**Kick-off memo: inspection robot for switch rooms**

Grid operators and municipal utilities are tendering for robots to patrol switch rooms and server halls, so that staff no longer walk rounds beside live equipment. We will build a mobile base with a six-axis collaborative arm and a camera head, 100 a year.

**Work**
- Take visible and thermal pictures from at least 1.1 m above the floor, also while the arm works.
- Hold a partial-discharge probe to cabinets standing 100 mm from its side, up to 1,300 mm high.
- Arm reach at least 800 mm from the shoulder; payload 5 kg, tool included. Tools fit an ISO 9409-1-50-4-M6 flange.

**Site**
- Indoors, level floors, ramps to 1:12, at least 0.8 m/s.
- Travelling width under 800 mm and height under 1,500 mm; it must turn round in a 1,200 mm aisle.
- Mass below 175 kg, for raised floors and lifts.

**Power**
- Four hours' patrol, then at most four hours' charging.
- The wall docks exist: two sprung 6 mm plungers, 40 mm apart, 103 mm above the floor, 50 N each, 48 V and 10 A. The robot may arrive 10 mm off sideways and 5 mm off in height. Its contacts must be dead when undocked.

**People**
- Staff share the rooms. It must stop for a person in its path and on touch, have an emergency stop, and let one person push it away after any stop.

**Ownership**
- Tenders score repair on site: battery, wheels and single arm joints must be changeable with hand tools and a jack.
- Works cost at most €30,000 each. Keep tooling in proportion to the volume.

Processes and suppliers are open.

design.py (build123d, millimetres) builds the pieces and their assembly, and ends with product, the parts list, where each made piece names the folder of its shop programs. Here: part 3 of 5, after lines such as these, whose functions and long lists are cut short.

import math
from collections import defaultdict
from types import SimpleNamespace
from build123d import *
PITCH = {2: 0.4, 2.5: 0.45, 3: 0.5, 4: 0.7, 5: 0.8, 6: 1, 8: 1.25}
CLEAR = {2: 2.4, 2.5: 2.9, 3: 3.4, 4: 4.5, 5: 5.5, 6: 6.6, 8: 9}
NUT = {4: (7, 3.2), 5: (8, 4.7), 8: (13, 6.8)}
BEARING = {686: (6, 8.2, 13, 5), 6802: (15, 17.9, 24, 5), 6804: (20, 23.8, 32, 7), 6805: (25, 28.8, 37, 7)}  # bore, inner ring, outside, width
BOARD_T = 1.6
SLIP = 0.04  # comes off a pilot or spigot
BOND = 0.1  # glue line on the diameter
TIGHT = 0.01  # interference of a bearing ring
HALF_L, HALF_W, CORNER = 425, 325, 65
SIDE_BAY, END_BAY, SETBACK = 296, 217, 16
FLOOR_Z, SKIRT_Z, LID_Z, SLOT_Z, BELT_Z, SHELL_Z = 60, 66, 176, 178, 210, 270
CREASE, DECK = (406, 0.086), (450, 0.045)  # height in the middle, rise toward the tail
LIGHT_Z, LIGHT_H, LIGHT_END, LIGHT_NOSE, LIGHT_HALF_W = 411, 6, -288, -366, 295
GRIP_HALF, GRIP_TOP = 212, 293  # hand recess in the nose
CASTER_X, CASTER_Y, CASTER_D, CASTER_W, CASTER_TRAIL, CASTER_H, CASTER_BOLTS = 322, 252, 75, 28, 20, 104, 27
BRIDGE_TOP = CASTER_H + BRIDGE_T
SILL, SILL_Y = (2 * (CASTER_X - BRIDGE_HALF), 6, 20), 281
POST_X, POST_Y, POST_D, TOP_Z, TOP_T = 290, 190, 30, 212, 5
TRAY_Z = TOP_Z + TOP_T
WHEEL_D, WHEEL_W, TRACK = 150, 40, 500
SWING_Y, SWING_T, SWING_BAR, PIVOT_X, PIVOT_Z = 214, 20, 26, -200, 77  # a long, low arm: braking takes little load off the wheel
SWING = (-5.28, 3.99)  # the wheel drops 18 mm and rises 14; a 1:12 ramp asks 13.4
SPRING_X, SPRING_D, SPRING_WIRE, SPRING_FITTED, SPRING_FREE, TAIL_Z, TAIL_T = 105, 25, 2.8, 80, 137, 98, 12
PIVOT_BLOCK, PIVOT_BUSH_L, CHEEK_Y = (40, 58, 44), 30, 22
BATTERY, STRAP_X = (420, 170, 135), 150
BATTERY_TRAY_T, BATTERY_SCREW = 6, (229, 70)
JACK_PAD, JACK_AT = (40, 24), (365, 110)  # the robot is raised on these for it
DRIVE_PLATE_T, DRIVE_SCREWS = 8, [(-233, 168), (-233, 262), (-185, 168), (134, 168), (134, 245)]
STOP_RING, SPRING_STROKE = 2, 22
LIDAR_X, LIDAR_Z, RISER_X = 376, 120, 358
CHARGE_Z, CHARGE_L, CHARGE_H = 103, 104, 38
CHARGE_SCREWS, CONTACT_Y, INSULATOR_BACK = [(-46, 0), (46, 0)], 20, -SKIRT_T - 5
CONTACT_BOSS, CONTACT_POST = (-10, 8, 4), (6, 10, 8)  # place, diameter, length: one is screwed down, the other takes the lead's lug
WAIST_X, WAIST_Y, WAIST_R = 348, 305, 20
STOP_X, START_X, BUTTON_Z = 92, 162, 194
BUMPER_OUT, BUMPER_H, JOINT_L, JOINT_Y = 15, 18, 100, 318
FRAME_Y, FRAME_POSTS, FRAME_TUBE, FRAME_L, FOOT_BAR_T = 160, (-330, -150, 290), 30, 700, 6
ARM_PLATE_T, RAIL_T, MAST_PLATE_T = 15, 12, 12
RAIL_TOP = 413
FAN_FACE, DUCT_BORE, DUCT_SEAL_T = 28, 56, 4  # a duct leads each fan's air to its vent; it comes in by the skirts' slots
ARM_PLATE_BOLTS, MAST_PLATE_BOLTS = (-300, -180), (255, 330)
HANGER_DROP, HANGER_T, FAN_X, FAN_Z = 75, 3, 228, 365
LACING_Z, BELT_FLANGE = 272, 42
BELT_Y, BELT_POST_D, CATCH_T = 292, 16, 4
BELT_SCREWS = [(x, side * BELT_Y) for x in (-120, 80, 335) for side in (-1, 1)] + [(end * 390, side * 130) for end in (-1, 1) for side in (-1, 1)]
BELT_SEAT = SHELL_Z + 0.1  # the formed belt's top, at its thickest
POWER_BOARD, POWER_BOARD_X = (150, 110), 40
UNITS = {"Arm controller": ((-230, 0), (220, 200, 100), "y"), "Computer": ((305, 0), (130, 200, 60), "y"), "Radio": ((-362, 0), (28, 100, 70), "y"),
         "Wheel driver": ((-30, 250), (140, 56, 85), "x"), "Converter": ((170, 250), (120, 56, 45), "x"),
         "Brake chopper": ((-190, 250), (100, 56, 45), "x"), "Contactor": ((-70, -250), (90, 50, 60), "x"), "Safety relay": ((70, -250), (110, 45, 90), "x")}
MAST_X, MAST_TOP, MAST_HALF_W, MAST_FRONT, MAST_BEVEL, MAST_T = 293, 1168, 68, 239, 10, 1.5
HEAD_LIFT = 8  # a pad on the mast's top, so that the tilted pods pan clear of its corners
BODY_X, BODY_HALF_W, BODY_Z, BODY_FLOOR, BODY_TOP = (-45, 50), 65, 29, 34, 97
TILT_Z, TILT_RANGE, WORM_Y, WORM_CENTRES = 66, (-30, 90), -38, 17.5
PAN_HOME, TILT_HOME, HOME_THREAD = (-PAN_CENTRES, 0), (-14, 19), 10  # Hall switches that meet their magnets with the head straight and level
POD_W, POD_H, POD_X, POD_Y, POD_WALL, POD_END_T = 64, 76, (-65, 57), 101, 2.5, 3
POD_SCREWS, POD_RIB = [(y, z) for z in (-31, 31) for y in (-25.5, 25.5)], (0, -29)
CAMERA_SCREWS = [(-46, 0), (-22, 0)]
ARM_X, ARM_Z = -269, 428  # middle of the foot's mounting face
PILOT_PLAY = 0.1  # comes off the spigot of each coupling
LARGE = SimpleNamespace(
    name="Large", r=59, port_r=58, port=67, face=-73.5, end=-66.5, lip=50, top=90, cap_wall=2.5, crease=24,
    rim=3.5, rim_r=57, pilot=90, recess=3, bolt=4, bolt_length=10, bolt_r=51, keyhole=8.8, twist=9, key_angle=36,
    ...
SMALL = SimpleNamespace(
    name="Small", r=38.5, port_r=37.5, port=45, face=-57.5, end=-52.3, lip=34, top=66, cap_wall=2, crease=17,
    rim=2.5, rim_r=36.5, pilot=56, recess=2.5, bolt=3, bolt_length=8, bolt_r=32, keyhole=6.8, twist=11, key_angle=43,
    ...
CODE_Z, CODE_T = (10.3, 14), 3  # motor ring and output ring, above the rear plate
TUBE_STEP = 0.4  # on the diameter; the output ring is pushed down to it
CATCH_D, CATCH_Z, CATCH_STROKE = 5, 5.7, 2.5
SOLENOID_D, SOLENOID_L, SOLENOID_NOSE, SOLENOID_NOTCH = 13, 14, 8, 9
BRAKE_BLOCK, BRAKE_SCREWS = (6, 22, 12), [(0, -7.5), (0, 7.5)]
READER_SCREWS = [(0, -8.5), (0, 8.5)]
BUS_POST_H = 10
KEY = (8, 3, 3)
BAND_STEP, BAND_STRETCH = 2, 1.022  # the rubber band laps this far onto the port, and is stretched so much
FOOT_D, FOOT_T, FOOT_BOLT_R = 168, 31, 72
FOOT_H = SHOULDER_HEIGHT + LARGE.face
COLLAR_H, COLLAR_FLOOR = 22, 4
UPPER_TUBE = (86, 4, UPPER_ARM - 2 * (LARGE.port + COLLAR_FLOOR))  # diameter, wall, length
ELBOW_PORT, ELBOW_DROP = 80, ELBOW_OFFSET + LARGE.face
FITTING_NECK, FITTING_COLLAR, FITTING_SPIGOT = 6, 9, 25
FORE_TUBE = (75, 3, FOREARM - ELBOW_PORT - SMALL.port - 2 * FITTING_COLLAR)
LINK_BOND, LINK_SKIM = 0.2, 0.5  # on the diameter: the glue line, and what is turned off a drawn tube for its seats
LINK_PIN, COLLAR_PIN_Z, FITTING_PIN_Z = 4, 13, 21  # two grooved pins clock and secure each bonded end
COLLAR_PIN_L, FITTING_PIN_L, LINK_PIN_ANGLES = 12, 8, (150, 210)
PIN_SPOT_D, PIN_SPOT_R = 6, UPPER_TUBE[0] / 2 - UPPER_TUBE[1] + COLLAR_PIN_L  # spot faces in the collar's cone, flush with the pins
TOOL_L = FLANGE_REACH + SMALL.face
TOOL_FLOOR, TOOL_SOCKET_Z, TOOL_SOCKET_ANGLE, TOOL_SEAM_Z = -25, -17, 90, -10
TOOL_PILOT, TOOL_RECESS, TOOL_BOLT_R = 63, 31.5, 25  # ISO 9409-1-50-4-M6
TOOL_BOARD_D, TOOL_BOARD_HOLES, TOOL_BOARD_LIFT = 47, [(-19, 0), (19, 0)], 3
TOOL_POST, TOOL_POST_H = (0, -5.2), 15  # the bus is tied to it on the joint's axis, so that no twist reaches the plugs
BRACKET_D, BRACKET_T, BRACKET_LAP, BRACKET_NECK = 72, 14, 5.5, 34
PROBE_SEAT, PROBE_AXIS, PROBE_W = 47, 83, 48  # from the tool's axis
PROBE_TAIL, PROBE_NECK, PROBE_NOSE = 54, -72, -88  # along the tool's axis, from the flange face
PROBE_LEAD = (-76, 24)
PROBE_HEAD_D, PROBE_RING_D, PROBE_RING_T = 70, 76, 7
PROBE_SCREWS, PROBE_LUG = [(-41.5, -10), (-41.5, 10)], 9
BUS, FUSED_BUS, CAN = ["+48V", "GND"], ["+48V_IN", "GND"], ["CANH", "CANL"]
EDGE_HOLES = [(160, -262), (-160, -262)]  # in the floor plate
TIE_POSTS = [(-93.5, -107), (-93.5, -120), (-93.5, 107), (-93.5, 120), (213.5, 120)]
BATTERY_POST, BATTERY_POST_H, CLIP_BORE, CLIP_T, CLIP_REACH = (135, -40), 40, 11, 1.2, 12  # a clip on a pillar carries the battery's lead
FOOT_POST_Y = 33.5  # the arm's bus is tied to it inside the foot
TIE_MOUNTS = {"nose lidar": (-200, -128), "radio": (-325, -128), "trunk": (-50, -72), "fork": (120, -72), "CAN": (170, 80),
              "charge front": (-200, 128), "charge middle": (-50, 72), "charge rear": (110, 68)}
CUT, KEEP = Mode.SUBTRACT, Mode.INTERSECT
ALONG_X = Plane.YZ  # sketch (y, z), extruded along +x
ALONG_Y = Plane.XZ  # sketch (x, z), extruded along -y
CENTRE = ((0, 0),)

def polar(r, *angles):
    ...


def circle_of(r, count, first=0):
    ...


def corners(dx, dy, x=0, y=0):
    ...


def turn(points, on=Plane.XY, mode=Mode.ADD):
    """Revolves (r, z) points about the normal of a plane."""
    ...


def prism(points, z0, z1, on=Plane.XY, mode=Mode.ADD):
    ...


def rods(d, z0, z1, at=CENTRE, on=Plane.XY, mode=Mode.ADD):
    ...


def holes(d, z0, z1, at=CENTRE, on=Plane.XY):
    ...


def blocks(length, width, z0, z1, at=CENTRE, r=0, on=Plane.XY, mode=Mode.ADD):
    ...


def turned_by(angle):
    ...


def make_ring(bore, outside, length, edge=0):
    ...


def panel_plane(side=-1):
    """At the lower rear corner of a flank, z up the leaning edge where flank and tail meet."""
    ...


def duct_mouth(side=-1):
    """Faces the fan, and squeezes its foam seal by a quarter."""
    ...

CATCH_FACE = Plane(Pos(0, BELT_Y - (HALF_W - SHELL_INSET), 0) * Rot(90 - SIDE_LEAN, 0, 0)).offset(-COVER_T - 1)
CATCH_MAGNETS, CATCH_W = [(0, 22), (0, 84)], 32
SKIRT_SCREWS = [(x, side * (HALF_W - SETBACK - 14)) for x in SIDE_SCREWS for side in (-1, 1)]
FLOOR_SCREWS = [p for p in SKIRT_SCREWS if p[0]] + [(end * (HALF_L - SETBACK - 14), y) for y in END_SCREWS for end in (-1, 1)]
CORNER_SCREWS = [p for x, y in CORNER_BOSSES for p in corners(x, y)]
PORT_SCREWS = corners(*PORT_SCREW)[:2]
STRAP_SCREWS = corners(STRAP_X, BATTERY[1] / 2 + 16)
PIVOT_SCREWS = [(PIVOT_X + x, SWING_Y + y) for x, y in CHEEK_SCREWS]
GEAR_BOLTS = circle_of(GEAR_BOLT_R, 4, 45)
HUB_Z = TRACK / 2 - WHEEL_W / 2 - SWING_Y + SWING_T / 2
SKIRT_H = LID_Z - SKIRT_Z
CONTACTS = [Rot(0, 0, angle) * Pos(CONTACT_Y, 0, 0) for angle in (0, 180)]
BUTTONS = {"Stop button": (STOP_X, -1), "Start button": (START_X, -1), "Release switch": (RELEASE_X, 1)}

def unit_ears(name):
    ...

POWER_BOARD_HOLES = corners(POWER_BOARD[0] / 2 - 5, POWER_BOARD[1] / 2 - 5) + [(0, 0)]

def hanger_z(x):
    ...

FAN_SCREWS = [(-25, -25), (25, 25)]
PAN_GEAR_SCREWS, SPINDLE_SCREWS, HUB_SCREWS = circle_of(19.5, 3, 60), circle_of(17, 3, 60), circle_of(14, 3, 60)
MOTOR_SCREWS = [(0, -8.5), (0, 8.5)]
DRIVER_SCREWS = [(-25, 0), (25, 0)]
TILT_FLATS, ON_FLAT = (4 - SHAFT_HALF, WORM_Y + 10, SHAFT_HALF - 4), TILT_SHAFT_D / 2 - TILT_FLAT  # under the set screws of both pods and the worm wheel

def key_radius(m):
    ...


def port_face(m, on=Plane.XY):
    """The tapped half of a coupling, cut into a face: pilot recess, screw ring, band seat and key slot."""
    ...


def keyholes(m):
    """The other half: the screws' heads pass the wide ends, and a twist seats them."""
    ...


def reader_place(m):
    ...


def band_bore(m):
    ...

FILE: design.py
def make_read_head(m):
    tip, top = m.code_ring / 2 + 0.6 - reader_place(m).position.length, CODE_Z[1] + CODE_T
    with BuildPart() as part:
        blocks(6, 22, 0, 2, r=2)
        holes(CLEAR[2], 0, 2, READER_SCREWS)
        prism([(-3, 0), (3, 0), (3, top), (tip, top), (tip, CODE_Z[0]), (-3, CODE_Z[0])], -5, 5, ALONG_Y)
    return part.part


# ---------------------------------------------------------------- arm: foot, links, tool end and probe


def make_foot():
    bolts = circle_of(FOOT_BOLT_R, 4, 45)
    with BuildPart() as part:
        turn([(56, 0, 0.5), (FOOT_D / 2, 0, 0.5), (FOOT_D / 2, FOOT_T, 1.5), (LARGE.r, FOOT_T, 1.5), (LARGE.r, FOOT_H), (42, FOOT_H), (42, FOOT_T), (56, FOOT_T - 12)])
        port_face(LARGE, Plane.XY.offset(FOOT_H))
        holes(CLEAR[8], 0, FOOT_T, bolts)
        holes(15, FOOT_T - 10, FOOT_T, bolts)
        holes(6.05, 0, 10, polar(FOOT_BOLT_R, 90, 270))  # dowels
    return part.part


def pin_holes(*heights, through=False):
    for angle in LINK_PIN_ANGLES:
        holes(LINK_PIN, -LARGE.r * through, LARGE.r, [(0, z) for z in heights], ALONG_X.rotated((0, 0, angle)))


def make_collar():
    m, tube = LARGE, (UPPER_TUBE[0] - LINK_SKIM + LINK_BOND) / 2
    bolts = polar(m.bolt_r, *m.bolt_angles)
    with BuildPart() as part:
        turn([(36, 0.5 - m.recess, 1), ((m.pilot - PILOT_PLAY) / 2, 0.5 - m.recess, 0.4), ((m.pilot - PILOT_PLAY) / 2, 0), (m.port_r, 0, 0.4), (m.port_r, 7, 2), (tube + 8, 17, 2),
              (tube + 1.5, COLLAR_H), (tube, COLLAR_H, 0.5), (tube, COLLAR_FLOOR), (36, COLLAR_FLOOR, 1)])
        holes(CLEAR[m.bolt], 0, COLLAR_H, bolts)
        holes(7.6, 5.5, COLLAR_H, bolts)
        for angle in LINK_PIN_ANGLES:
            holes(PIN_SPOT_D, PIN_SPOT_R, m.port_r, [(0, COLLAR_PIN_Z)], ALONG_X.rotated((0, 0, angle)))
        pin_holes(COLLAR_PIN_Z)
        blocks(KEY[0] + 0.1, KEY[1] - TIGHT, 0, KEY[2] / 2, [(key_radius(m), 0)], KEY[1], turned_by(m.key_angle), CUT)
    return part.part


def make_upper_tube():
    d, wall, length = UPPER_TUBE
    seat, depth, pin = (d - LINK_SKIM) / 2, COLLAR_H - COLLAR_FLOOR, COLLAR_PIN_Z - COLLAR_FLOOR
    end = [(d / 2 - wall, 0, 0.5), (seat, 0, 0.5), (seat, depth), (d / 2, depth + 0.3)]
    with BuildPart() as part:
        turn(end + [(r, length - z, *edge) for r, z, *edge in end[::-1]])
        pin_holes(pin, length - pin)
    return part.part


def make_fore_tube():
    d, wall, length = FORE_TUBE
    seat, pin = (d + LINK_SKIM) / 2 - wall, FITTING_PIN_Z - FITTING_COLLAR
    end = [(d / 2 - wall, FITTING_SPIGOT + 1), (seat, FITTING_SPIGOT + 0.5), (seat, 0, 0.5), (d / 2, 0, 0.5)]
    with BuildPart() as part:
        turn(end + [(r, length - z, *edge) for r, z, *edge in end[::-1]])
        pin_holes(pin, length - pin)
    return part.part


ELBOW_END = Plane((ELBOW_PORT, 0, -ELBOW_DROP), (0, 0, 1), (1, 0, 0))


def elbow_body(walls=(0,) * 5, past=0):
    """A bend that narrows from the elbow joint to the forearm; with walls, the room inside it."""
    land, big, small = 6, LARGE.port_r, SMALL.port_r
    reach = ELBOW_PORT - land
    with BuildPart() as part:
        for k, wall in enumerate(walls):
            t = math.pi / 2 * k / (len(walls) - 1)
            inner = Vector(reach - (reach - big) * math.cos(t), 0, -land - (ELBOW_DROP - small - land) * math.sin(t))
            outer = Vector(reach - (reach + big) * math.cos(t), 0, -land - (ELBOW_DROP + small - land) * math.sin(t))
            across = (inner - outer).normalized()
            with BuildSketch(Plane((inner + outer) / 2, across, across.cross(Vector(0, 1, 0)))):
                Circle((inner - outer).length / 2 - wall)
        loft()
        rods(2 * (big - walls[0]), -land, past)
        rods(2 * (small - walls[-1]), -land, past, on=ELBOW_END)
    return part.part


ELBOW_WALLS = (17, 7, 5, 6, 13)


def make_elbow():
    with BuildPart() as part:
        add(elbow_body())
        add(elbow_body(ELBOW_WALLS, 1), mode=CUT)
        port_face(LARGE)
        port_face(SMALL, ELBOW_END)
    return part.part


def make_tube_fitting():
    m, spigot, end = SMALL, (FORE_TUBE[0] + LINK_SKIM - LINK_BOND) / 2 - FORE_TUBE[1], FITTING_COLLAR + FITTING_SPIGOT
    with BuildPart() as part:
        turn([(20, 0.5 - m.recess, 1), ((m.pilot - PILOT_PLAY) / 2, 0.5 - m.recess, 0.4), ((m.pilot - PILOT_PLAY) / 2, 0), (m.rim_r, 0, 0.3), (m.rim_r, m.rim), (m.pilot / 2, m.rim),
              (m.pilot / 2, FITTING_NECK), (m.port_r, FITTING_NECK), (m.port_r, FITTING_COLLAR), (spigot, FITTING_COLLAR), (spigot, end, 0.8), (spigot - 3, end, 0.5),
              (spigot - 3, FITTING_COLLAR + 4), (20, FITTING_COLLAR + 4, 1)])
        keyholes(m)
        pin_holes(FITTING_PIN_Z, through=True)  # so it serves at either end
    return part.part


def make_link_band():
    return make_ring(band_bore(SMALL), 2 * SMALL.port_r + 1, BAND_STEP + FITTING_NECK - 0.4)


TOOL_SOCKET = Plane(Rot(0, 0, TOOL_SOCKET_ANGLE) * Pos(SMALL.port_r - 1, 0, TOOL_SOCKET_Z) * Rot(0, 90, 0))


def make_tool_end():
    m, face = SMALL, -TOOL_L
    with BuildPart() as part:
        turn([(0, face + 6), (TOOL_RECESS / 2, face + 6), (TOOL_RECESS / 2, face, 0.5), (TOOL_PILOT / 2, face, 0.5), (TOOL_PILOT / 2, face + 6), (m.port_r, face + 6, 1.5),
              (m.port_r, TOOL_SEAM_Z), (m.port_r - 0.6, TOOL_SEAM_Z), (m.port_r - 0.6, TOOL_SEAM_Z + 1), (m.port_r, TOOL_SEAM_Z + 1), (m.port_r, 0), (24, 0), (24, TOOL_FLOOR), (0, TOOL_FLOOR)])
        port_face(m)
        holes(6, face, face + 10, circle_of(TOOL_BOLT_R, 4, 45))
        holes(5.99, face, face + 7, polar(TOOL_BOLT_R, 180))
        holes(3, TOOL_FLOOR - 8, TOOL_FLOOR, TOOL_BOARD_HOLES)
        holes(12, 0, 2, on=TOOL_SOCKET)
        holes(8, -14, 0, on=TOOL_SOCKET)
    return part.part


def make_probe_bracket():
    bolts = circle_of(TOOL_BOLT_R, 4, 45)
    with BuildPart() as part:
        with BuildSketch(Plane.XY.offset(-BRACKET_T)) as plan:
            Circle(BRACKET_D / 2)
            Rectangle(PROBE_SEAT, BRACKET_NECK, align=(Align.MAX, Align.CENTER))
            fillet(plan.vertices().filter_by_position(Axis.X, -BRACKET_D / 2, -10), 6)
        extrude(amount=BRACKET_T + BRACKET_LAP)
        holes(TOOL_PILOT + SLIP, 0, BRACKET_LAP)
        holes(TOOL_RECESS, -BRACKET_T, 0)
        holes(CLEAR[6], -BRACKET_T, 0, bolts)
        holes(11, -BRACKET_T, -5.5, bolts)
        holes(6.02, -BRACKET_T, 0, circle_of(TOOL_BOLT_R, 4))
        holes(4, BRACKET_LAP - 13, BRACKET_LAP, PROBE_SCREWS)
    return part.part


def make_probe_case():
    axis, wall, half = [(-PROBE_AXIS, 0)], 2.5, PROBE_W / 2
    section = lambda k: [(-PROBE_SEAT - k, k - half, 3), (-PROBE_SEAT - k, half - k, 3), (k - PROBE_AXIS - half, half - k, half - k - 0.5), (k - PROBE_AXIS - half, k - half, half - k - 0.5)]
    with BuildPart() as part:
        prism(section(0), PROBE_NECK, PROBE_TAIL)
        turn([(0, PROBE_NOSE), (PROBE_HEAD_D / 2, PROBE_NOSE), (PROBE_HEAD_D / 2, PROBE_NECK + 3, 2), (0, PROBE_NECK + 3)], Plane((-PROBE_AXIS, 0, 0)))
        prism(section(wall), PROBE_NECK + wall, PROBE_TAIL - wall, mode=CUT)
        holes(PROBE_W - 2 * wall - 2, PROBE_NOSE, PROBE_NECK + 4, axis)
        holes(PROBE_HEAD_D - 6, PROBE_NOSE, PROBE_NECK - 2, axis)
        with BuildSketch(Plane.XY.offset(BRACKET_LAP)):
            Rectangle(PROBE_SEAT + 1, BRACKET_NECK, align=(Align.MAX, Align.CENTER))
            Circle(TOOL_PILOT / 2 + 6.5, mode=CUT)
        extrude(amount=PROBE_LUG)
        holes(CLEAR[4], BRACKET_LAP, BRACKET_LAP + PROBE_LUG, PROBE_SCREWS)
        blocks(2.6, 6, half - wall - 1, half + 1, [(-61 - 6 * i, -48 + 8 * j + 3 * i) for i in range(3) for j in range(3)], 1.3, ALONG_Y, CUT)  # sounder
        holes(6, -half - 1, wall + 1 - half, [PROBE_LEAD], ALONG_Y)  # lead
    return part.part


def make_probe_ring():
    spigot = PROBE_HEAD_D / 2 - 3.1
    with BuildPart() as part:
        turn([(15, 0), (17.5, 1 - PROBE_RING_T), (PROBE_RING_D / 2 - 4, -PROBE_RING_T), (PROBE_RING_D / 2, -PROBE_RING_T, 1.5), (PROBE_RING_D / 2, 0, 1), (spigot, 0), (spigot, 10, 0.8),
              (20.1, 10, 0.8), (20.1, 3), (15, 3)])
    return part.part

def make_tool_board():
    with BuildPart() as part:
        rods(TOOL_BOARD_D, 0, BOARD_T)
        holes(3.2, 0, BOARD_T, [*TOOL_BOARD_HOLES, TOOL_POST])
    return part.part


def make_tool_socket():
    with BuildPart() as part:
        turn([(0, -8), (4, -8, 0.5), (4, 0), (5.5, 0), (5.5, 3), (4.5, 3), (4.5, 9), (0, 9)])
    return part.part


def make_probe_plug():
    """Angled M8 plug; its cable leaves along +y."""
    with BuildPart() as part:
        turn([(4.5, 3.5), (6, 3.5), (6, 12), (5, 12), (5, 23, 1.5), (0, 23), (0, 9), (4.5, 9)])
        rods(7, -15, 0, [(0, 17.5)], ALONG_Y)
    return part.part


def drive_plugs(m):
    """Family, nets, radius and angle of each plug on a drive board: supply by the tube and by the side port, motor, brake, encoders, CAN by the tube and by the side port."""
    terminal, motor, side, reach = ("Lever terminal", "VH", BUS, (38, 27, 34, 37, 37, 22, 36)) if m is LARGE else ("Screw terminal", "XH", FUSED_BUS, (24, 15, 21, 22, 22, 11.5, 23))
    return {"J1": (terminal, BUS, reach[0], m.bus_angle), "J2": (terminal, side, reach[1], 0), "J3": (motor, ["U", "V", "W", "WINDING", "GND"], reach[2], m.lead_angle),
            "J4": ("PH", ["+48V_BRAKE", "BRAKE"], reach[3], m.brake_angle), "J5": ("GH", ["+3V3", "GND", "SCK", "MISO", "MOSI", "CS"], reach[4], m.reader_angle),
            "J6": ("GH", CAN, reach[5], m.bus_angle - 52), "J7": ("GH", CAN, reach[6], -30 if m is LARGE else 30)}


# ---------------------------------------------------------------- list of pieces

ORANGE, RED_ORANGE, PALE, DARK, BLACK = "#f79a32 paint", "#d4501e paint", "#d9dade paint", "#38383a paint", "#222224 paint"
STEEL, ALU, SHEET_ALU, CAST_ALU = "mild steel S235", "aluminium 6061-T6", "aluminium 5052-H32", "aluminium A356"
BLACK_ALU = "#2c2c2e anodised aluminium"
PIECES = {}


def made(name, material, finish, **more):
    PIECES[name] = {"folder": name.lower().replace(" ", "_"), "material": material, "finish": finish, **more}


def bought(name, what, finish=None, grams=None, **more):
    PIECES[name] = {"bought": what, **({"finish": finish, "grams": grams} if finish else {}), **more}
    return name


def tapped(d, z0, z1, at=CENTRE, on=Plane.XY, male=False, pitch=None):
    point = lambda p, z: list(on.from_local_coords((*p, z)))
    return [{"male": male, "d": d, "pitch": pitch or PITCH[d], "from": point(p, z0), "to": point(p, z1)} for p in at]


def screw(d, length, kind="Cap"):
    """Machine screws are set with medium thread locker; those in the reducers are class 12.9."""
    norm = {"Cap": "ISO4762 M", "Button": "ISO7380 M", "Sunk": "ISO10642 M", "Hex": "ISO4017 M", "Set": "ISO4026 M", "Tapping": "TAPPING "}[kind]
    return bought(f"{kind} screw {d}x{length}", f"{norm}{d}x{length}")


def nut(d):
    return bought(f"Nut M{d}", f"ISO4032 M{d}")


def pillar(d, length, stud):
    threads = tapped(d, 0, -stud, male=True) + tapped(d, length, length - min(length - 1, 2 * d + 2))
    return bought(f"Pillar {d}x{length}x{stud}", f"male-female hexagon pillar M{d} x {length}, stud {stud}", "nickel steel", round(0.023 * d * d * length, 1), material="steel", threads=threads)

for name in ("Floor plate", "Caster bridge", "Sill", "Chassis post", "Bumper lug", "Bumper rail", "Jack pad", "Battery tray", "Drive plate", "Top plate", "Belt post", "Foot bar", "Frame post", "Frame rail", "Lacing bar", "Fan plate"):
    made(name, STEEL, BLACK)
for name in ("Side skirt", "Skirt lid", "Battery strap"):
    made(name, "steel DC01", BLACK)
made("Nose skirt", "steel DC01", BLACK)
made("Tail skirt", "steel DC01", BLACK)
made("Left waist wall", "steel DC01", BLACK)
made("Right waist wall", "steel DC01", BLACK)
made("Skirt corner", "aluminium 6063-T6", BLACK)
for name in ("Swing arm", "Pivot block", "Spring cap", "Lidar riser", "Arm plate", "Mast plate"):
    made(name, ALU, "aluminium")
made("Pivot pin", "steel C45", "steel")
made("Wheel spring", "spring steel", "steel")
made("Bumper joint", "aluminium 6063-T6", "#5a5a5c anodised aluminium")
made("Charge bezel", ALU, "polished aluminium")
made("Charge insulator", "PA12", "white plastic")
made("Charge contact", "copper", "nickel")
made("Power board", "FR4", "green")
made("Belt", "ABS", RED_ORANGE)
made("Shell", "ABS", PALE)
made("Grip liner", "ABS", PALE)
made("Diffuser", "acrylic", "#8ff5f0 plastic")
made("Hanger", SHEET_ALU, "aluminium")
made("Post sleeve", STEEL, PIECES["Frame post"]["finish"])
made("Catch post", "structural steel S355", "zinc steel")
made("Strike plate", "galvanised steel DX51D", "zinc steel")
made("Left side panel", "ABS", DARK)
made("Right side panel", "ABS", DARK)
made("Left vent", "PA12", DARK)
made("Right vent", "PA12", DARK)
made("Duct seal", "foam", "black rubber")
for name, finish, grams, material in (("Caster plate", "zinc steel", 160, "steel"), ("Caster fork", "blackened steel", 220, "steel"), ("Caster wheel", "black plastic", 150, "PA6")):
    bought(name, "swivel castor 75 x 28, 100 kg, ball bearings", finish, grams, material=material)
WHEEL_DRIVE = "servo gear motor 48 V 200 W, planetary 20:1, with encoder and holding brake"
bought("Wheel motor", WHEEL_DRIVE, "black paint", 2700, material="steel", threads=tapped(5, 0, -12, GEAR_BOLTS))
bought("Wheel shaft", WHEEL_DRIVE, "steel", 400, material="steel", threads=tapped(6, HUB_Z + 29.5, HUB_Z + 12))
bought("Drive wheel", "drive wheel 150 x 40, polyurethane on an iron hub, bore 19 with keyway", "black plastic", 1900, material="cast iron")
bought("Wheel washer", "washer DIN 440 6.6 x 22 x 2", "zinc steel", 5, material="steel")
bought("Stop ring", "washer DIN 9021 8.4 x 24 x 2", "zinc steel", 6, material="steel")
bought("Pivot bush", "sintered bronze bush 12 x 16 x 30", "bronze", 18, material="sintered bronze")
bought("Pivot clip", "DIN6799 10")
bought("Battery", "lithium iron phosphate battery pack 48 V 30 Ah, 15 cells, 30 A output fuse, remote main switch, a charge port fused at 15 A that is dead until docked, "
       "and a management board that reports charge, current and temperature by CAN", "#28508c plastic", 16000)
bought("Lidar", "safety lidar 270 degrees, PoE 4 W", "black plastic", 250, threads=tapped(4, 0, 8, [(RISER_X - LIDAR_X, -20), (RISER_X - LIDAR_X, 20)]))
bought("Bumper", "pressure-sensitive safety edge, made up with two corners and end plugs", "#262628 rubber", 450, material="rubber EPDM")
bought("Stop button", "emergency stop button 22 mm, two break contacts, 24 V 3 A", "#d8402c plastic", 45, threads=tapped(22, 0, -14, male=True, pitch=1))
bought("Start button", "latching metal push button 22 mm, 48 V 2 A", "chrome", 50, threads=tapped(22, 0, -14, male=True, pitch=1))
bought("Release switch", "selector switch 22 mm, two positions, one make and one break contact, 24 V 3 A", "black plastic", 40, threads=tapped(22, 0, -14, male=True, pitch=1))
bought("Button nut", "ring nut M22 x 1", "black plastic", 2, threads=tapped(22, 0, 5, pitch=1))
bought("Arm controller", "arm controller 48 V 600 W, CAN, with separate 24 V 1 A logic supply, monitored standstill and two-channel safe torque off", "grey paint", 3500, material="aluminium")
bought("Computer", "fanless computer 24 V 45 W with safety processor, inertial unit, two CAN ports and PoE ports", "black anodised aluminium", 1900, material="aluminium")
bought("Radio", "Wi-Fi and cellular radio, PoE 6 W", "white plastic", 220)
bought("Wheel driver", "two-axis servo driver 48 V 2 x 10 A with separate 24 V 1 A supply for logic, encoders and brakes, brake release input and two-channel safe torque off", "blue paint", 750, material="aluminium")
bought("Converter", "DC-DC converter 48 V to 24 V 200 W", "aluminium", 480, material="aluminium")
bought("Brake chopper", "brake chopper with resistor, opens at 56.5 V, 50 W, 700 W for 2 s", "aluminium", 320, material="aluminium")
bought("Contactor", "pair of safety contactors in series 48 V 50 A, two 24 V coils, mirror contacts", "black plastic", 620)
bought("Safety relay", "configurable two-channel safety relay 24 V 3 W with edge inputs, contactor feedback, and prompt and delayed outputs", "yellow plastic", 320)
bought("Fan", "fan 60 x 25, 24 V 2 W", "black plastic", 60)
bought("Light tape", "LED tape 5 mm, cyan, 24 V 4 W", "white plastic", 12)
bought("Tie mount", "self-adhesive cable tie mount 19 x 19", "white plastic", 1, material="PA6")
bought("Cable clip", f"nylon P-clip {CLIP_BORE} mm, for M4", "black plastic", 1, material="PA6")
bought("Grommet", "rubber grommet 3 x 9", "black rubber", 1, material="rubber EPDM")
bought("Magnet", "MAGNET 10x3")

for name in ("Column", "Column foot", "Cover boss", "Pod hub", "Worm bracket", "Worm cap"):
    made(name, ALU, "aluminium")
made("Column cap", ALU, "aluminium")
made("Column sleeve", ALU, "aluminium")
made("Lower stay", ALU, "aluminium")
made("Upper stay", ALU, "aluminium")
made("Front mast cover", SHEET_ALU, PALE)
made("Rear mast cover", SHEET_ALU, DARK)
made("Brow", "PA12", PALE)
for name in ("Pan seat", "Head body", "Head lid", "Pod back"):
    made(name, ALU, PALE)
made("Pan gear", "brass C360", "brass")
made("Pan pinion", "steel C45", "steel")
made("Pan spindle", "steel C45", "steel")
made("Tilt shaft", "stainless steel 304", "stainless steel")
made("Camera pod", "aluminium 6063-T6", PALE)
made("Thermal pod", "aluminium 6063-T6", PALE)
made("Camera faceplate", SHEET_ALU, "#141416 paint")
made("Thermal faceplate", SHEET_ALU, "#141416 paint")
made("Camera bezel", ALU, "aluminium")
made("Thermal bezel", ALU, "aluminium")
made("Sun shield", SHEET_ALU, PALE)
bought("Camera window", "coated glass window 44 x 2", "#a8508f plastic", 8, material="glass")
bought("Thermal window", "coated germanium window 32 x 2", "#a0608c plastic", 9, material="glass")
bought("Camera module", "zoom camera module 12 V 4 W, with serial control of zoom, focus and exposure", "black plastic", 150, threads=tapped(3, -25, -17, CAMERA_SCREWS))
bought("Thermal module", "radiometric thermal camera module 12 V 2 W, with a serial port for range and temperature readings", "black plastic", 130, threads=tapped(3, -25, -17, CAMERA_SCREWS))
bought("Pan motor", "servo gear motor 22 mm, 24 V 6 W, planetary 157:1, with encoder", "steel", 95, material="steel", threads=tapped(2, 0, 5, MOTOR_SCREWS))
bought("Pan motor shaft", "servo gear motor 22 mm, 24 V 6 W, planetary 157:1, with encoder", "steel", 5, material="steel")
bought("Tilt motor", "servo motor 22 mm, 24 V 12 W, with encoder", "steel", 60, material="steel", threads=tapped(2, 0, 5, MOTOR_SCREWS))
bought("Tilt motor shaft", "servo motor 22 mm, 24 V 12 W, with encoder", "steel", 15, material="steel")
WORM_SET = "worm reducer set 50:1, module 0.5, worm with 6 mm journals and a socket for a 3 mm D shaft"
bought("Worm", WORM_SET, "steel", 12, material="steel")
bought("Worm wheel", WORM_SET, "bronze", 38, material="bronze", threads=tapped(3, 11.5, 7.5, [(0, 10)], ALONG_X))
bought("Home switch", "Hall switch M5, 5 V, with leads", "nickel steel", 3, material="brass", threads=tapped(5, 0, -HOME_THREAD, male=True))
bought("Home magnet", "MAGNET 6x3")
bought("Slip ring", "capsule slip ring 12.5 mm, 8 ways, 2 A", "black plastic", 12)
bought("Slip ring rotor", "capsule slip ring 12.5 mm, 8 ways, 2 A", "black plastic", 4)
bought("Drive bush", "silicone bush 4.8 x 15.4 x 7", "black rubber", 1, material="silicone")
bought("Spindle circlip", "circlip DIN 471 20 x 1.2", "blackened steel", 1.3, material="spring steel", flexible=True)
bought("Head driver", "two-axis servo driver with PoE splitter, video encoder and two serial ports, 25 W", "black anodised aluminium", 45, threads=tapped(3, 0, 7, DRIVER_SCREWS))

for size in BEARING:
    bought(f"Inner ring {size}", f"BEARING {size}")
    bought(f"Outer ring {size}", f"BEARING {size}")
for m, reducer, motor, grams in ((LARGE, "strain wave reducer size 25, 100:1, with crossed roller bearing", "frameless motor 85 x 30, 48 V 400 W, 1.4 N m, with thermistor", (900, 420, 180, 620, 130)),
                                 (SMALL, "flat strain wave reducer size 17, 100:1, with crossed roller bearing", "frameless motor 50 x 20, 48 V 95 W, 0.3 N m, with thermistor", (290, 120, 50, 150, 35))):
    made(f"{m.name} housing", CAST_ALU, ORANGE)
    made(f"{m.name} cap", "ABS", "#2a2a2c plastic")
    made(f"{m.name} output flange", "aluminium 7075-T6", BLACK_ALU)
    made(f"{m.name} front plate", ALU, "aluminium")
    made(f"{m.name} rear plate", ALU, "aluminium")
    made(f"{m.name} bearing keeper", "stainless steel 304", "stainless steel")
    made(f"{m.name} rotor shaft", "alloy steel 42CrMo4", "steel")
    made(f"{m.name} brake star", "wear steel 450 HB", "steel")
    made(f"{m.name} clutch seat", "steel C45", "steel")
    made(f"{m.name} clutch washer", "phosphor bronze", "bronze")
    made(f"{m.name} wire tube", "stainless steel 304", "stainless steel")
    made(f"{m.name} band", "rubber NBR", "black rubber")
    made(f"{m.name} slider", "acetal (POM)", "white plastic", flexible=True)
    made(f"{m.name} gasket", "foam", "black rubber")
    made(f"{m.name} drive board", "FR4", "green")
    bought(f"{m.name} reducer case", reducer, "steel", grams[0], material="steel")
    bought(f"{m.name} flexspline", reducer, "steel", grams[1], material="steel", threads=tapped(m.hub_bolt, m.hub_z, m.hub_z + 2 * m.hub_bolt, circle_of(m.hub_r, m.hub_bolts)))
    bought(f"{m.name} wave generator", reducer, "steel", grams[2], material="steel")
    bought(f"{m.name} stator", motor, "copper", grams[3], material="steel")
    bought(f"{m.name} magnet ring", motor, "nickel steel", grams[4], material="steel")
    bought(f"{m.name} shaft seal", f"radial shaft seal G {BEARING[m.bearing][0]} x {m.seal} x {m.seal_width}", "black rubber", 2, material="rubber NBR")
    bought(f"{m.name} motor code ring", f"magnetic encoder ring {m.shaft_end} x {m.code_ring}, absolute", "blackened steel", m.code_ring // 4, material="steel")
    bought(f"{m.name} output code ring", f"magnetic encoder ring {m.tube - TUBE_STEP:g} x {m.code_ring}, absolute", "blackened steel", m.code_ring // 3, material="steel")
    for use, (bore, outside, strip, waves, free) in (("clutch", m.clutch_spring), ("bearing", m.bearing_spring)):
        bought(f"{m.name} {use} spring", f"wave spring washer {bore} x {outside} x {strip}, {waves} waves, {free} high when free", "steel", round(0.006 * (outside ** 2 - bore ** 2) * strip, 1),
               material="spring steel", flexible=True)
    bought(f"{m.name} circlip", f"circlip DIN 471 {m.shaft_end} x {m.circlip[2]}", "blackened steel", round(0.06 * m.shaft_end, 1), material="spring steel", flexible=True)
    bought(f"{m.name} tube bush", f"PTFE-lined plain bush {m.tube} x {m.bush[0]} x {m.bush[1]}", "bronze", round(0.006 * (m.bush[0] ** 2 - m.tube ** 2) * m.bush[1], 1), material="bronze")
    bought(f"{m.name} liner", f"nylon sleeving {m.tube - 2 * m.tube_wall - BOND:g} x 0.5", "white plastic", m.tube // 6, material="PA6")
    bought(f"{m.name} read head", f"double encoder read head for {m.code_ring} mm rings, 3.3 V, SPI", "black plastic", 5)
made("Brake block", "steel C45", "steel")
LOCKING_SOLENOID = "tubular locking solenoid 13 x 14, 96 ohm, 12 V 1.5 W to hold and 48 V to pull in, stroke 2.5, nose M8 x 1, with sprung, hardened 5 mm bolt"
bought("Brake solenoid", LOCKING_SOLENOID, "zinc steel", 9, material="steel", threads=tapped(SOLENOID_NOSE, BRAKE_BLOCK[0] / 2, -BRAKE_BLOCK[0] / 2, [(0, CATCH_Z)], ALONG_X, True, 1))
bought("Brake catch", LOCKING_SOLENOID, "steel", 3.5, material="steel")
for name, height in (("Bus post", BUS_POST_H), ("Tool post", TOOL_POST_H)):
    bought(name, f"nylon hexagon spacer M3 x {height}", "white plastic", round(0.03 * height, 2), material="PA6", threads=tapped(3, 0, height))
bought("Collar pin", f"grooved pin ISO 8740 {LINK_PIN} x {COLLAR_PIN_L}", "blackened steel", 1.2, material="steel")
bought("Fitting pin", f"grooved pin ISO 8740 {LINK_PIN} x {FITTING_PIN_L}", ORANGE, 0.8, material="steel")  # its end is touched in with the tube's paint
bought("Coupling key", "parallel key DIN 6885 A 3 x 3 x 8", "steel", 0.5, material="steel")
made("Foot", ALU, BLACK_ALU)
made("Collar", ALU, BLACK_ALU)
made("Upper arm tube", ALU, ORANGE)
made("Elbow", CAST_ALU, ORANGE)
made("Forearm tube", ALU, ORANGE)
made("Tube fitting", "aluminium 7075-T6", ORANGE)
made("Link band", "rubber NBR", "black rubber")
made("Tool end", ALU, "#48484a anodised aluminium")
made("Tool board", "FR4", "green")
bought("Board spacer", "nylon spacer 3.2 x 6 x 3", "white plastic", 0.1, material="PA6")
bought("Tool socket", "panel socket M8, 8 pins, with leads", "nickel steel", 6, material="brass", threads=tapped(8, 0, -8, male=True, pitch=1))
bought("Probe plug", "angled plug M8, 8 pins, field wireable", "black plastic", 8)
made("Probe bracket", ALU, "#565658 anodised aluminium")
made("Probe case", "PA12", "#565658 paint")
made("Probe ring", "PA12", "white plastic")
bought("Probe sensor", "ultrasonic partial discharge sensor 12 V 1 W, RS-485", "black plastic", 140, material="aluminium")


# ---------------------------------------------------------------- where each copy goes, and when

UP, DOWN, FORE, AFT, LEFT, RIGHT = (0, 0, 1), (0, 0, -1), (-1, 0, 0), (1, 0, 0), (0, -1, 0), (0, 1, 0)
HERE, FLIP = Location(), Rot(180, 0, 0)
PLACES, BODIES = defaultdict(list), defaultdict(list, chassis=[])
JOINS, JOINTS, STOPS, COUPLES, SPRINGS, DRIVES, HARNESSES = [], [], [], [], [], [], []


def at_each(points, z, then=HERE):
    return [Pos(x, y, z) * then for x, y in points]


class Bench:
    """A run of assembly steps, given in the coordinates of frame; its copies belong to body unless told otherwise."""

    def __init__(self, body, frame=HERE, steps=None):
        self.body, self.frame, self.steps = body, frame, [] if steps is None else steps

    def within(self, frame=HERE, body=None):
        """The same run of steps, seen from another frame."""
        return Bench(body or self.body, self.frame * frame, self.steps)

    def aside(self, frame=HERE, body=None):
        """A sub-assembly that is built by itself."""
        return Bench(body or self.body, self.frame * frame)

    def point(self, *p):
        return [round(v, 3) for v in (self.frame * Pos(*p)).position]

    def way(self, *v):
        return [round(k, 6) for k in (self.frame * Pos(*v)).position - self.frame.position]

    def copy(self, piece, place=HERE, body=None):
        PLACES[piece].append(self.frame * place)
        name = f"{piece}-{len(PLACES[piece])}"
        BODIES[body or self.body].append(name)
        return name

    def step(self, names, way=UP, travel=150, **more):
        first = not any("put" in step for step in self.steps)
        self.steps.append({"put": names, **({} if first or "in_place" in more else {"from": self.way(*way), "travel": travel}), **more})

    def put(self, piece, *places, way=UP, travel=150, body=None, join=None, **more):
        names = [self.copy(piece, place, body) for place in places or [HERE]]
        self.step(names, way, travel, **more)
        if join:
            JOINS.extend([name, *join] for name in names)
        return names[0]

    def unit(self, parts, place=HERE, way=UP, travel=150):
        """The parts of one bought unit, as (piece, body)."""
        names = [self.copy(piece, place, body) for piece, body in parts]
        self.step(names, way, travel)
        return names

    def bearing(self, size, inner, outer, place, way):
        return self.unit([(f"Inner ring {size}", inner), (f"Outer ring {size}", outer)], place, way)

    def fit(self, name, group, way=UP, travel=200, **more):
        self.steps.append({"group": name, "steps": group.steps})
        self.step(["@" + name], way, travel, **more)

    def joint(self, name, on, moves, at=(0, 0, 0), axis=UP, kind="hinge", **more):
        JOINTS.append({"name": name, "type": kind, "on": on, "moves": moves, "at": self.point(*at), "axis": self.way(*axis), **more})

    def socket(self, copy, by, at, out, row, **more):
        return {"on": copy, "by": by, "at": self.point(*at), "out": self.way(*out), "row": self.way(*row), **more}


def placed(name, piece):
    return [place * piece for place in PLACES[name]]


SIDES = (("left", -1), ("right", 1))


def outward(side):
    """Turns +z to the robot's left (-1) or right (1)."""
    return Rot(-90 * side, 0, 0)


def build_drive(line, name, side):
    body, wheel, y = f"{name} swing arm", f"{name} wheel", side * SWING_Y
    b = line.aside(body=body)
    flat = b.within(Pos(PIVOT_X, y, PIVOT_Z) * Rot(90, 0, 0))
    arm = flat.put("Swing arm")
    flat.put("Pivot bush", Pos(0, 0, -PIVOT_BUSH_L / 2), join=(arm, "press"))
    axle = b.within(Pos(0, y - side * SWING_T / 2, WHEEL_D / 2) * outward(side))
    motor = axle.unit([("Wheel motor", body), ("Wheel shaft", wheel)], way=DOWN)
    axle.put(screw(5, 30), *at_each(GEAR_BOLTS, SWING_T))
    axle.put("Drive wheel", Pos(0, 0, HUB_Z), body=wheel)
    axle.put("Wheel washer", Pos(0, 0, HUB_Z + 30), body=wheel)
    axle.put(screw(6, 16), Pos(0, 0, HUB_Z + 32), body=wheel)
    b.put("Pivot block", Pos(PIVOT_X, y, FLOOR_Z), body="chassis")
    pin = b.within(Pos(PIVOT_X, y - side * PIVOT_BLOCK[1] / 2, PIVOT_Z) * outward(side), "chassis")
    pin.put("Pivot clip", Pos(0, 0, PIVOT_BLOCK[1] + 0.22), way=FORE, join=(pin.put("Pivot pin", way=DOWN), "snap"))
    plate, seat = b.within(body="chassis"), TAIL_Z + TAIL_T
    under = lambda points: at_each([(px, side * py) for px, py in points], FLOOR_Z - DRIVE_PLATE_T, FLIP)
    plate.put("Drive plate", Pos(0, 0, FLOOR_Z - DRIVE_PLATE_T / 2) * Rot(90 - 90 * side, 0, 0), way=DOWN)
    plate.put(screw(6, 20), *under(PIVOT_SCREWS), way=DOWN, travel=40)
    guide = plate.within(Pos(SPRING_X, y, 0))  # the long screw guides the spring and sets its force; the nut locks it
    lock = guide.put(nut(8), Pos(0, 0, FLOOR_Z), way=AFT, travel=60)
    lower = guide.put("Stop ring", Pos(0, 0, FLOOR_Z + NUT[8][1]), way=AFT, travel=60, join=(lock, "glue"))
    spring = guide.put("Wheel spring", Pos(0, 0, seat))
    upper = guide.put("Spring cap", Pos(0, 0, seat + SPRING_STROKE))
    guide.put(screw(8, 140), Pos(0, 0, seat + SPRING_FITTED + 4), travel=200)
    line.fit(f"{name} drive", b, DOWN)
    line.put(screw(6, 14), *under(DRIVE_SCREWS), way=DOWN, travel=40)

    SPRINGS.append({"copy": spring, "from": [body, [SPRING_X, y, seat]], "to": ["chassis", [SPRING_X, y, seat + SPRING_FITTED]]})
    line.joint(body, "chassis", body, (PIVOT_X, y, PIVOT_Z), LEFT, range=list(SWING))
    STOPS.extend({"joint": body, "at": at, "between": [arm, stop]} for at, stop in zip(SWING, (lower, upper)))
    line.joint(wheel, body, wheel, (0, side * TRACK / 2, WHEEL_D / 2), LEFT)
    DRIVES.append({"joint": wheel, "by": motor, "rated": 12, "peak": 23, "speed": 765, "brake": True})


CASTERS = {f"{end} {name} caster": (x, side * CASTER_Y) for end, x in (("front", -CASTER_X), ("rear", CASTER_X)) for name, side in SIDES}


def build_chassis(line):
    floor = line.put("Floor plate", Pos(0, 0, FLOOR_Z))
    ends = [line.within(Rot(0, 0, angle)) for angle in (180, 0)]
    for end in ends:  # MIG welds
        bridge = end.put("Caster bridge", Pos(CASTER_X, 0, SKIRT_Z), join=(floor, "weld"))
        end.put("Chassis post", *at_each([(POST_X, -POST_Y), (POST_X, POST_Y)], BRIDGE_TOP), join=(bridge, "weld"))
    for end in ends:
        end.put("Sill", Pos(0, SILL_Y, SKIRT_Z), join=(floor, "weld"))
        end.put("Bumper lug", Pos(0, 6 - JOINT_Y, FLOOR_Z - 20), way=DOWN, travel=30, join=(floor, "weld"))
        end.put("Bumper rail", Pos(0, 0, FLOOR_Z), way=DOWN, travel=30, join=(floor, "weld"))  # stitched on the inside
    line.put("Jack pad", *at_each(corners(*JACK_AT), FLOOR_Z - JACK_PAD[1]), way=DOWN, travel=30, join=(floor, "weld"))

    bolts = corners(CASTER_BOLTS, CASTER_BOLTS)
    for x, y in CASTERS.values():  # welded nuts, so that a caster is changed from below
        line.within(Pos(x, y, 0)).put(nut(8), *at_each(bolts, BRIDGE_TOP), join=(f"Caster bridge-{1 + (x > 0)}", "weld"))

    for name, (x, y) in CASTERS.items():
        b = line.within(Pos(x, y, 0))
        b.step([b.copy("Caster plate"), b.copy("Caster fork", body=name), b.copy("Caster wheel", Pos(-CASTER_TRAIL, 0, CASTER_D / 2), f"{name} wheel")], DOWN)
        b.put(screw(8, 16), *at_each(bolts, CASTER_H - 3, FLIP), way=DOWN)
        b.joint(name, "chassis", name, (0, 0, CASTER_H - 12))
        b.joint(f"{name} wheel", name, f"{name} wheel", (-CASTER_TRAIL, 0, CASTER_D / 2), LEFT)
    for name, side in SIDES:
        build_drive(line, name, side)

    line.put("Grommet", *at_each(EDGE_HOLES, FLOOR_Z))
    pack = line.aside(Pos(0, 0, FLOOR_Z))
    pack.put("Battery tray", Pos(0, 0, -BATTERY_TRAY_T))
    pack.put("Battery")
    pack.put("Battery strap", Pos(-STRAP_X, 0, 0), Pos(STRAP_X, 0, 0), travel=200)
    pack.put(screw(5, 8), *at_each(STRAP_SCREWS, 2), travel=200)
    line.fit("battery", pack, DOWN)
    line.put(screw(6, 12), *at_each(corners(*BATTERY_SCREW), FLOOR_Z - BATTERY_TRAY_T, FLIP), way=DOWN, travel=40)
    for end, name in zip(ends, ("nose", "tail")):
        b = end.aside()
        b.put("Lidar riser", Pos(RISER_X, 0, BRIDGE_TOP))
        b.put("Lidar", Pos(LIDAR_X, 0, LIDAR_Z))
        b.put(screw(4, 12), *at_each([(RISER_X, -20), (RISER_X, 20)], BRIDGE_TOP + 5, FLIP), way=DOWN)
        end.fit(f"{name} lidar", b)
        end.put(screw(4, 16), *at_each([(RISER_X, -40), (RISER_X, 40)], LIDAR_Z))

    nose = line.aside(Rot(0, 0, -90) * Pos(0, SETBACK - HALF_L, SKIRT_Z))
    nose.put("Nose skirt")
    port = nose.within(Pos(0, 0, CHARGE_Z - SKIRT_Z) * outward(-1))
    port.put("Charge insulator", way=DOWN)
    port.put("Charge bezel")
    port.put(screw(3, 10), *at_each(CHARGE_SCREWS, INSULATOR_BACK, FLIP), way=DOWN)
    port.put("Charge contact", *CONTACTS)
    port.put(screw(3, 6, "Button"), *[place * Pos(CONTACT_BOSS[0], 0, INSULATOR_BACK) * FLIP for place in CONTACTS], way=DOWN)
    port.put(screw(4, 8), *[place * Pos(CONTACT_POST[0], 0, -CONTACT_POST[2] - 1) * FLIP for place in CONTACTS], way=DOWN)  # presses the lug on the copper
    line.fit("nose skirt", nose, FORE)
    line.put(screw(4.2, 19, "Tapping"), *at_each(PORT_SCREWS, CASTER_H, FLIP), way=DOWN, travel=80)
    line.put("Tail skirt", Rot(0, 0, 90) * Pos(0, SETBACK - HALF_L, SKIRT_Z), way=AFT)
    for end in ends:
        end.put("Side skirt", Pos(0, SETBACK - HALF_W, SKIRT_Z), way=LEFT)
    line.put(screw(4.2, 13, "Tapping"), *at_each(FLOOR_SCREWS, FLOOR_Z, FLIP), way=DOWN, travel=40)
    corner = Pos(HALF_L - CORNER, HALF_W - CORNER, 0)
    line.put("Skirt corner", *[Pos(0, 0, SKIRT_Z + SKIRT_H / 2) * Rot(flip, 0, angle) * corner for flip in (0, 180) for angle in (0, 180)])
    line.put(screw(4.2, 19, "Tapping"), *at_each(CORNER_SCREWS, FLOOR_Z, FLIP), way=DOWN, travel=40)
    for end in ends:
        end.put("Bumper joint", Pos(0, -JOINT_Y - 12.5, FLOOR_Z - 10), way=LEFT)
        end.put(screw(5, 12), Pos(0, -JOINT_Y - 2, FLOOR_Z - 10) * outward(-1), way=LEFT)
    for k, end in enumerate(ends, 1):  # bonded to the rail's whole face, with its plugs in the joints
        end.put("Bumper", Pos(0, 0, FLOOR_Z), way=AFT, travel=420, join=(f"Bumper rail-{k}", "glue"))

    waist = line.aside()
    lid = waist.put("Skirt lid", Pos(0, 0, LID_Z))
    waist.put("Left waist wall", Pos(0, 0, SLOT_Z), join=(lid, "weld"))  # TIG stitches inside
    waist.put("Right waist wall", Pos(0, 0, SLOT_Z) * Rot(0, 0, 180), join=(lid, "weld"))
    for name, (x, side) in BUTTONS.items():
        hole = waist.within(Pos(x, side * WAIST_Y, BUTTON_Z) * outward(side))
        hole.put(name)
        hole.put("Button nut", Pos(0, 0, -7), way=DOWN, travel=60)
    line.fit("waist", waist)
    line.put(screw(3.5, 9.5, "Tapping"), *at_each(SKIRT_SCREWS, SLOT_Z))


def build_body(line):
    tray = line.aside()
    top = tray.put("Top plate", Pos(0, 0, TOP_Z))
    tray.put("Belt post", *at_each(BELT_SCREWS, TRAY_Z), join=(top, "weld"))
    line.fit("top plate", tray)
    for name, side in SIDES:
        b, y = line.aside(), side * FRAME_Y
        bar = b.put("Foot bar", Pos(0, y, TRAY_Z) * Rot(0, 0, 90 - 90 * side))
        posts = [b.put("Frame post", Pos(x, y, TRAY_Z + FOOT_BAR_T), join=(bar, "weld")) for x in FRAME_POSTS]  # MIG welds
        for x, post in zip(FRAME_POSTS[1:], posts[1:]):
            b.within(Pos(x, y, hanger_z(x)) * outward(-side)).put("Post sleeve", Pos(0, 0, -FRAME_TUBE / 2), join=(post, "weld"))
        rail = b.put("Frame rail", Pos(0, y, RAIL_TOP - RAIL_T))
        JOINS.extend([post, rail, "weld"] for post in posts)
        lacing = b.put("Lacing bar", Pos(0, y, LACING_Z), way=LEFT)
        JOINS.extend([lacing, post, "weld"] for post in posts[1:])
        fan = b.within(Pos(FAN_X, y, FAN_Z) * outward(side))
        fan.put("Fan plate", join=(rail, "weld"))
        fan.put("Fan", Pos(0, 0, 3))
        fan.put(screw(4, 30), *at_each(FAN_SCREWS, FAN_FACE))
        line.fit(f"{name} frame", b)
    line.put(screw(8, 25), *at_each(corners(POST_X, POST_Y), TRAY_Z + FOOT_BAR_T), travel=250)
    for name, ((x, y), _, _) in UNITS.items():
        unit = line.within(Pos(x, y, TRAY_Z))
        unit.put(name, travel=250)
        unit.put(screw(4, 8), *at_each(unit_ears(name), 3), travel=250)
    line.put(pillar(3, 12, 6), *at_each(TIE_POSTS, TRAY_Z), travel=250)
    stand = line.within(Pos(*BATTERY_POST, TRAY_Z))
    stand.put(pillar(4, BATTERY_POST_H, 6), travel=250)
    stand.put("Cable clip", Pos(0, 0, BATTERY_POST_H), travel=250)
    stand.put(screw(4, 8), Pos(0, 0, BATTERY_POST_H + 2 * CLIP_T), travel=250)
    line.put("Tie mount", *at_each(TIE_MOUNTS.values(), TRAY_Z), travel=250, join=("Top plate-1", "glue"))
    board = line.within(Pos(POWER_BOARD_X, 0, TRAY_Z))
    board.put(pillar(3, 10, 6), *at_each(POWER_BOARD_HOLES, 0), travel=250)
    board.put("Power board", Pos(0, 0, 10), travel=250)
    board.put(screw(3, 6), *at_each(POWER_BOARD_HOLES, 10 + BOARD_T), travel=250)

    line.put("Arm plate", Pos(ARM_X, 0, RAIL_TOP))
    line.put(pillar(3, 12, 6), Pos(ARM_X, FOOT_POST_Y, ARM_Z))
    line.put(screw(8, 16), *at_each([(x, side * FRAME_Y) for x in ARM_PLATE_BOLTS for side in (-1, 1)], ARM_Z - 8))
    line.put(bought("Foot dowel", "ISO2338 6x16"), *at_each([(ARM_X, -FOOT_BOLT_R), (ARM_X, FOOT_BOLT_R)], ARM_Z - 9), join=("Arm plate-1", "press"))
    line.put("Mast plate", Pos(MAST_X, 0, RAIL_TOP))
    line.put(screw(8, 20), *at_each([(x, side * FRAME_Y) for x in MAST_PLATE_BOLTS for side in (-1, 1)], RAIL_TOP + MAST_PLATE_T))

    belt = line.put("Belt", travel=300)
    for x, y in BELT_SCREWS[:6]:
        post = line.aside(Pos(x, y, BELT_SEAT) * Rot(0, 0, 180 * (y > 0)))
        holder = post.put("Catch post")
        post.within(CATCH_FACE.location).put("Magnet", *at_each(CATCH_MAGNETS, -3), join=(holder, "glue"))
        line.fit(holder.lower(), post)
    line.put(screw(5, 16, "Button"), *at_each(BELT_SCREWS[:6], BELT_SEAT + CATCH_T))
    line.put(screw(5, 12, "Button"), *at_each(BELT_SCREWS[6:], BELT_SEAT))  # on bare ABS: 0.7 N m
    line.put("Grip liner", Pos(SETBACK + 8.5 - HALF_L, 0, (SHELL_Z + GRIP_TOP + 4) / 2) * ALONG_X.location, join=(belt, "glue"))

    hood = line.aside()
    shell = hood.put("Shell")
    hangers, slope = [(x, side) for x in FRAME_POSTS[1:] for side in (-1, 1)], Rot(0, -math.degrees(math.atan(DECK[1])), 0)
    hood.put("Hanger", *[Pos(x, side * (FRAME_Y + FRAME_TUBE / 2), hanger_z(x)) * slope * Rot(0, 0, 90 + 90 * side) for x, side in hangers], way=DOWN, travel=250, join=(shell, "glue"))
    light = line.aside(Pos(0, 0, LIGHT_Z))
    diffuser = light.put("Diffuser", join=(shell, "glue"))
    light.put("Light tape", join=(diffuser, "glue"))
    hood.fit("light strip", light, FORE)
    line.fit("shell", hood, travel=300)
    for x, side in hangers:
        line.within(Pos(x, side * FRAME_Y, hanger_z(x)) * outward(side)).put(screw(5, 12), Pos(0, 0, FRAME_TUBE / 2 + HANGER_T))


def close_panels(line):
    for name, side in SIDES:
        b, frame = line.aside(), panel_plane(side).location
        panel = b.put(f"{name.title()} side panel", frame)
        vent = b.put(f"{name.title()} vent", frame, way=(0, -side, 0), join=(panel, "glue"))
        b.put("Duct seal", duct_mouth(side).offset(-DUCT_SEAL_T).location, way=(0, -side, 0), join=(vent, "glue"))
        for k, (x, y) in enumerate(BELT_SCREWS[:6]):
            if y * side > 0:
                strike = b.put("Strike plate", Pos(x, y, BELT_SEAT) * Rot(0, 0, 180 * (y > 0)) * CATCH_FACE.location, way=(0, -side, 0), join=(panel, "glue"))
                JOINS.extend([strike, f"Magnet-{2 * k + n}", "magnet"] for n in (1, 2))
        line.fit(f"{name} panel", b, (0, side, 0))


HEAD = Pos(MAST_X, 0, MAST_TOP + HEAD_LIFT)
TILT_SWITCH = Pos(TILT_HOME[0], BODY_HALF_W - 8, TILT_Z + TILT_HOME[1]) * outward(-1)


def build_pod(head, kind, side):
    b = head.aside(Pos(0, side * POD_Y, TILT_Z), "pods")
    pod = b.put(f"{kind} pod")
    hub = Pos(0, -side * (POD_W / 2 - POD_WALL), 0) * outward(side)
    if side > 0:
        b.put("Home magnet", Pos(TILT_HOME[0], -POD_W / 2, TILT_HOME[1]) * outward(1), way=LEFT, join=(pod, "glue"))
    b.steps.append({"put": [b.copy("Pod hub", hub)], "path": [[0, 10 * side, 0], [120, 0, 0]]})
    b.within(hub).put(screw(3, 8, "Sunk"), *at_each(HUB_SCREWS, -POD_WALL, FLIP), way=DOWN)
    b.put(f"{kind} module", way=FORE)
    b.put(screw(3, 20, "Sunk"), *at_each(CAMERA_SCREWS, -POD_H / 2, FLIP), way=DOWN)
    face = b.within(ALONG_X.offset(POD_X[0] - POD_END_T).location)
    plate = face.put(f"{kind} faceplate", way=DOWN, join=(pod, "glue"))  # bedded in sealant
    face.put(screw(4, 10, "Button"), *at_each(POD_SCREWS[:2] if side < 0 else [POD_RIB], 0, FLIP), way=DOWN)
    bezel = face.put(f"{kind} bezel", way=DOWN, join=(plate, "glue"))
    face.put(f"{kind} window", Pos(0, 0, -1), way=DOWN, join=(bezel, "glue"))
    b.put("Sun shield", Pos(sum(POD_X) / 2, 0, 0) * Rot(0, 0, 90 - 90 * side), join=(pod, "glue"))
    head.fit(f"{kind.lower()} pod", b, (0, side, 0))
    on_shaft = head.within(Pos(0, side * POD_Y, TILT_Z), "pods")
    on_shaft.put(screw(4, 10, "Set"), hub * Pos(ON_FLAT + 10, 0, 4) * Rot(0, 90, 0), way=AFT)
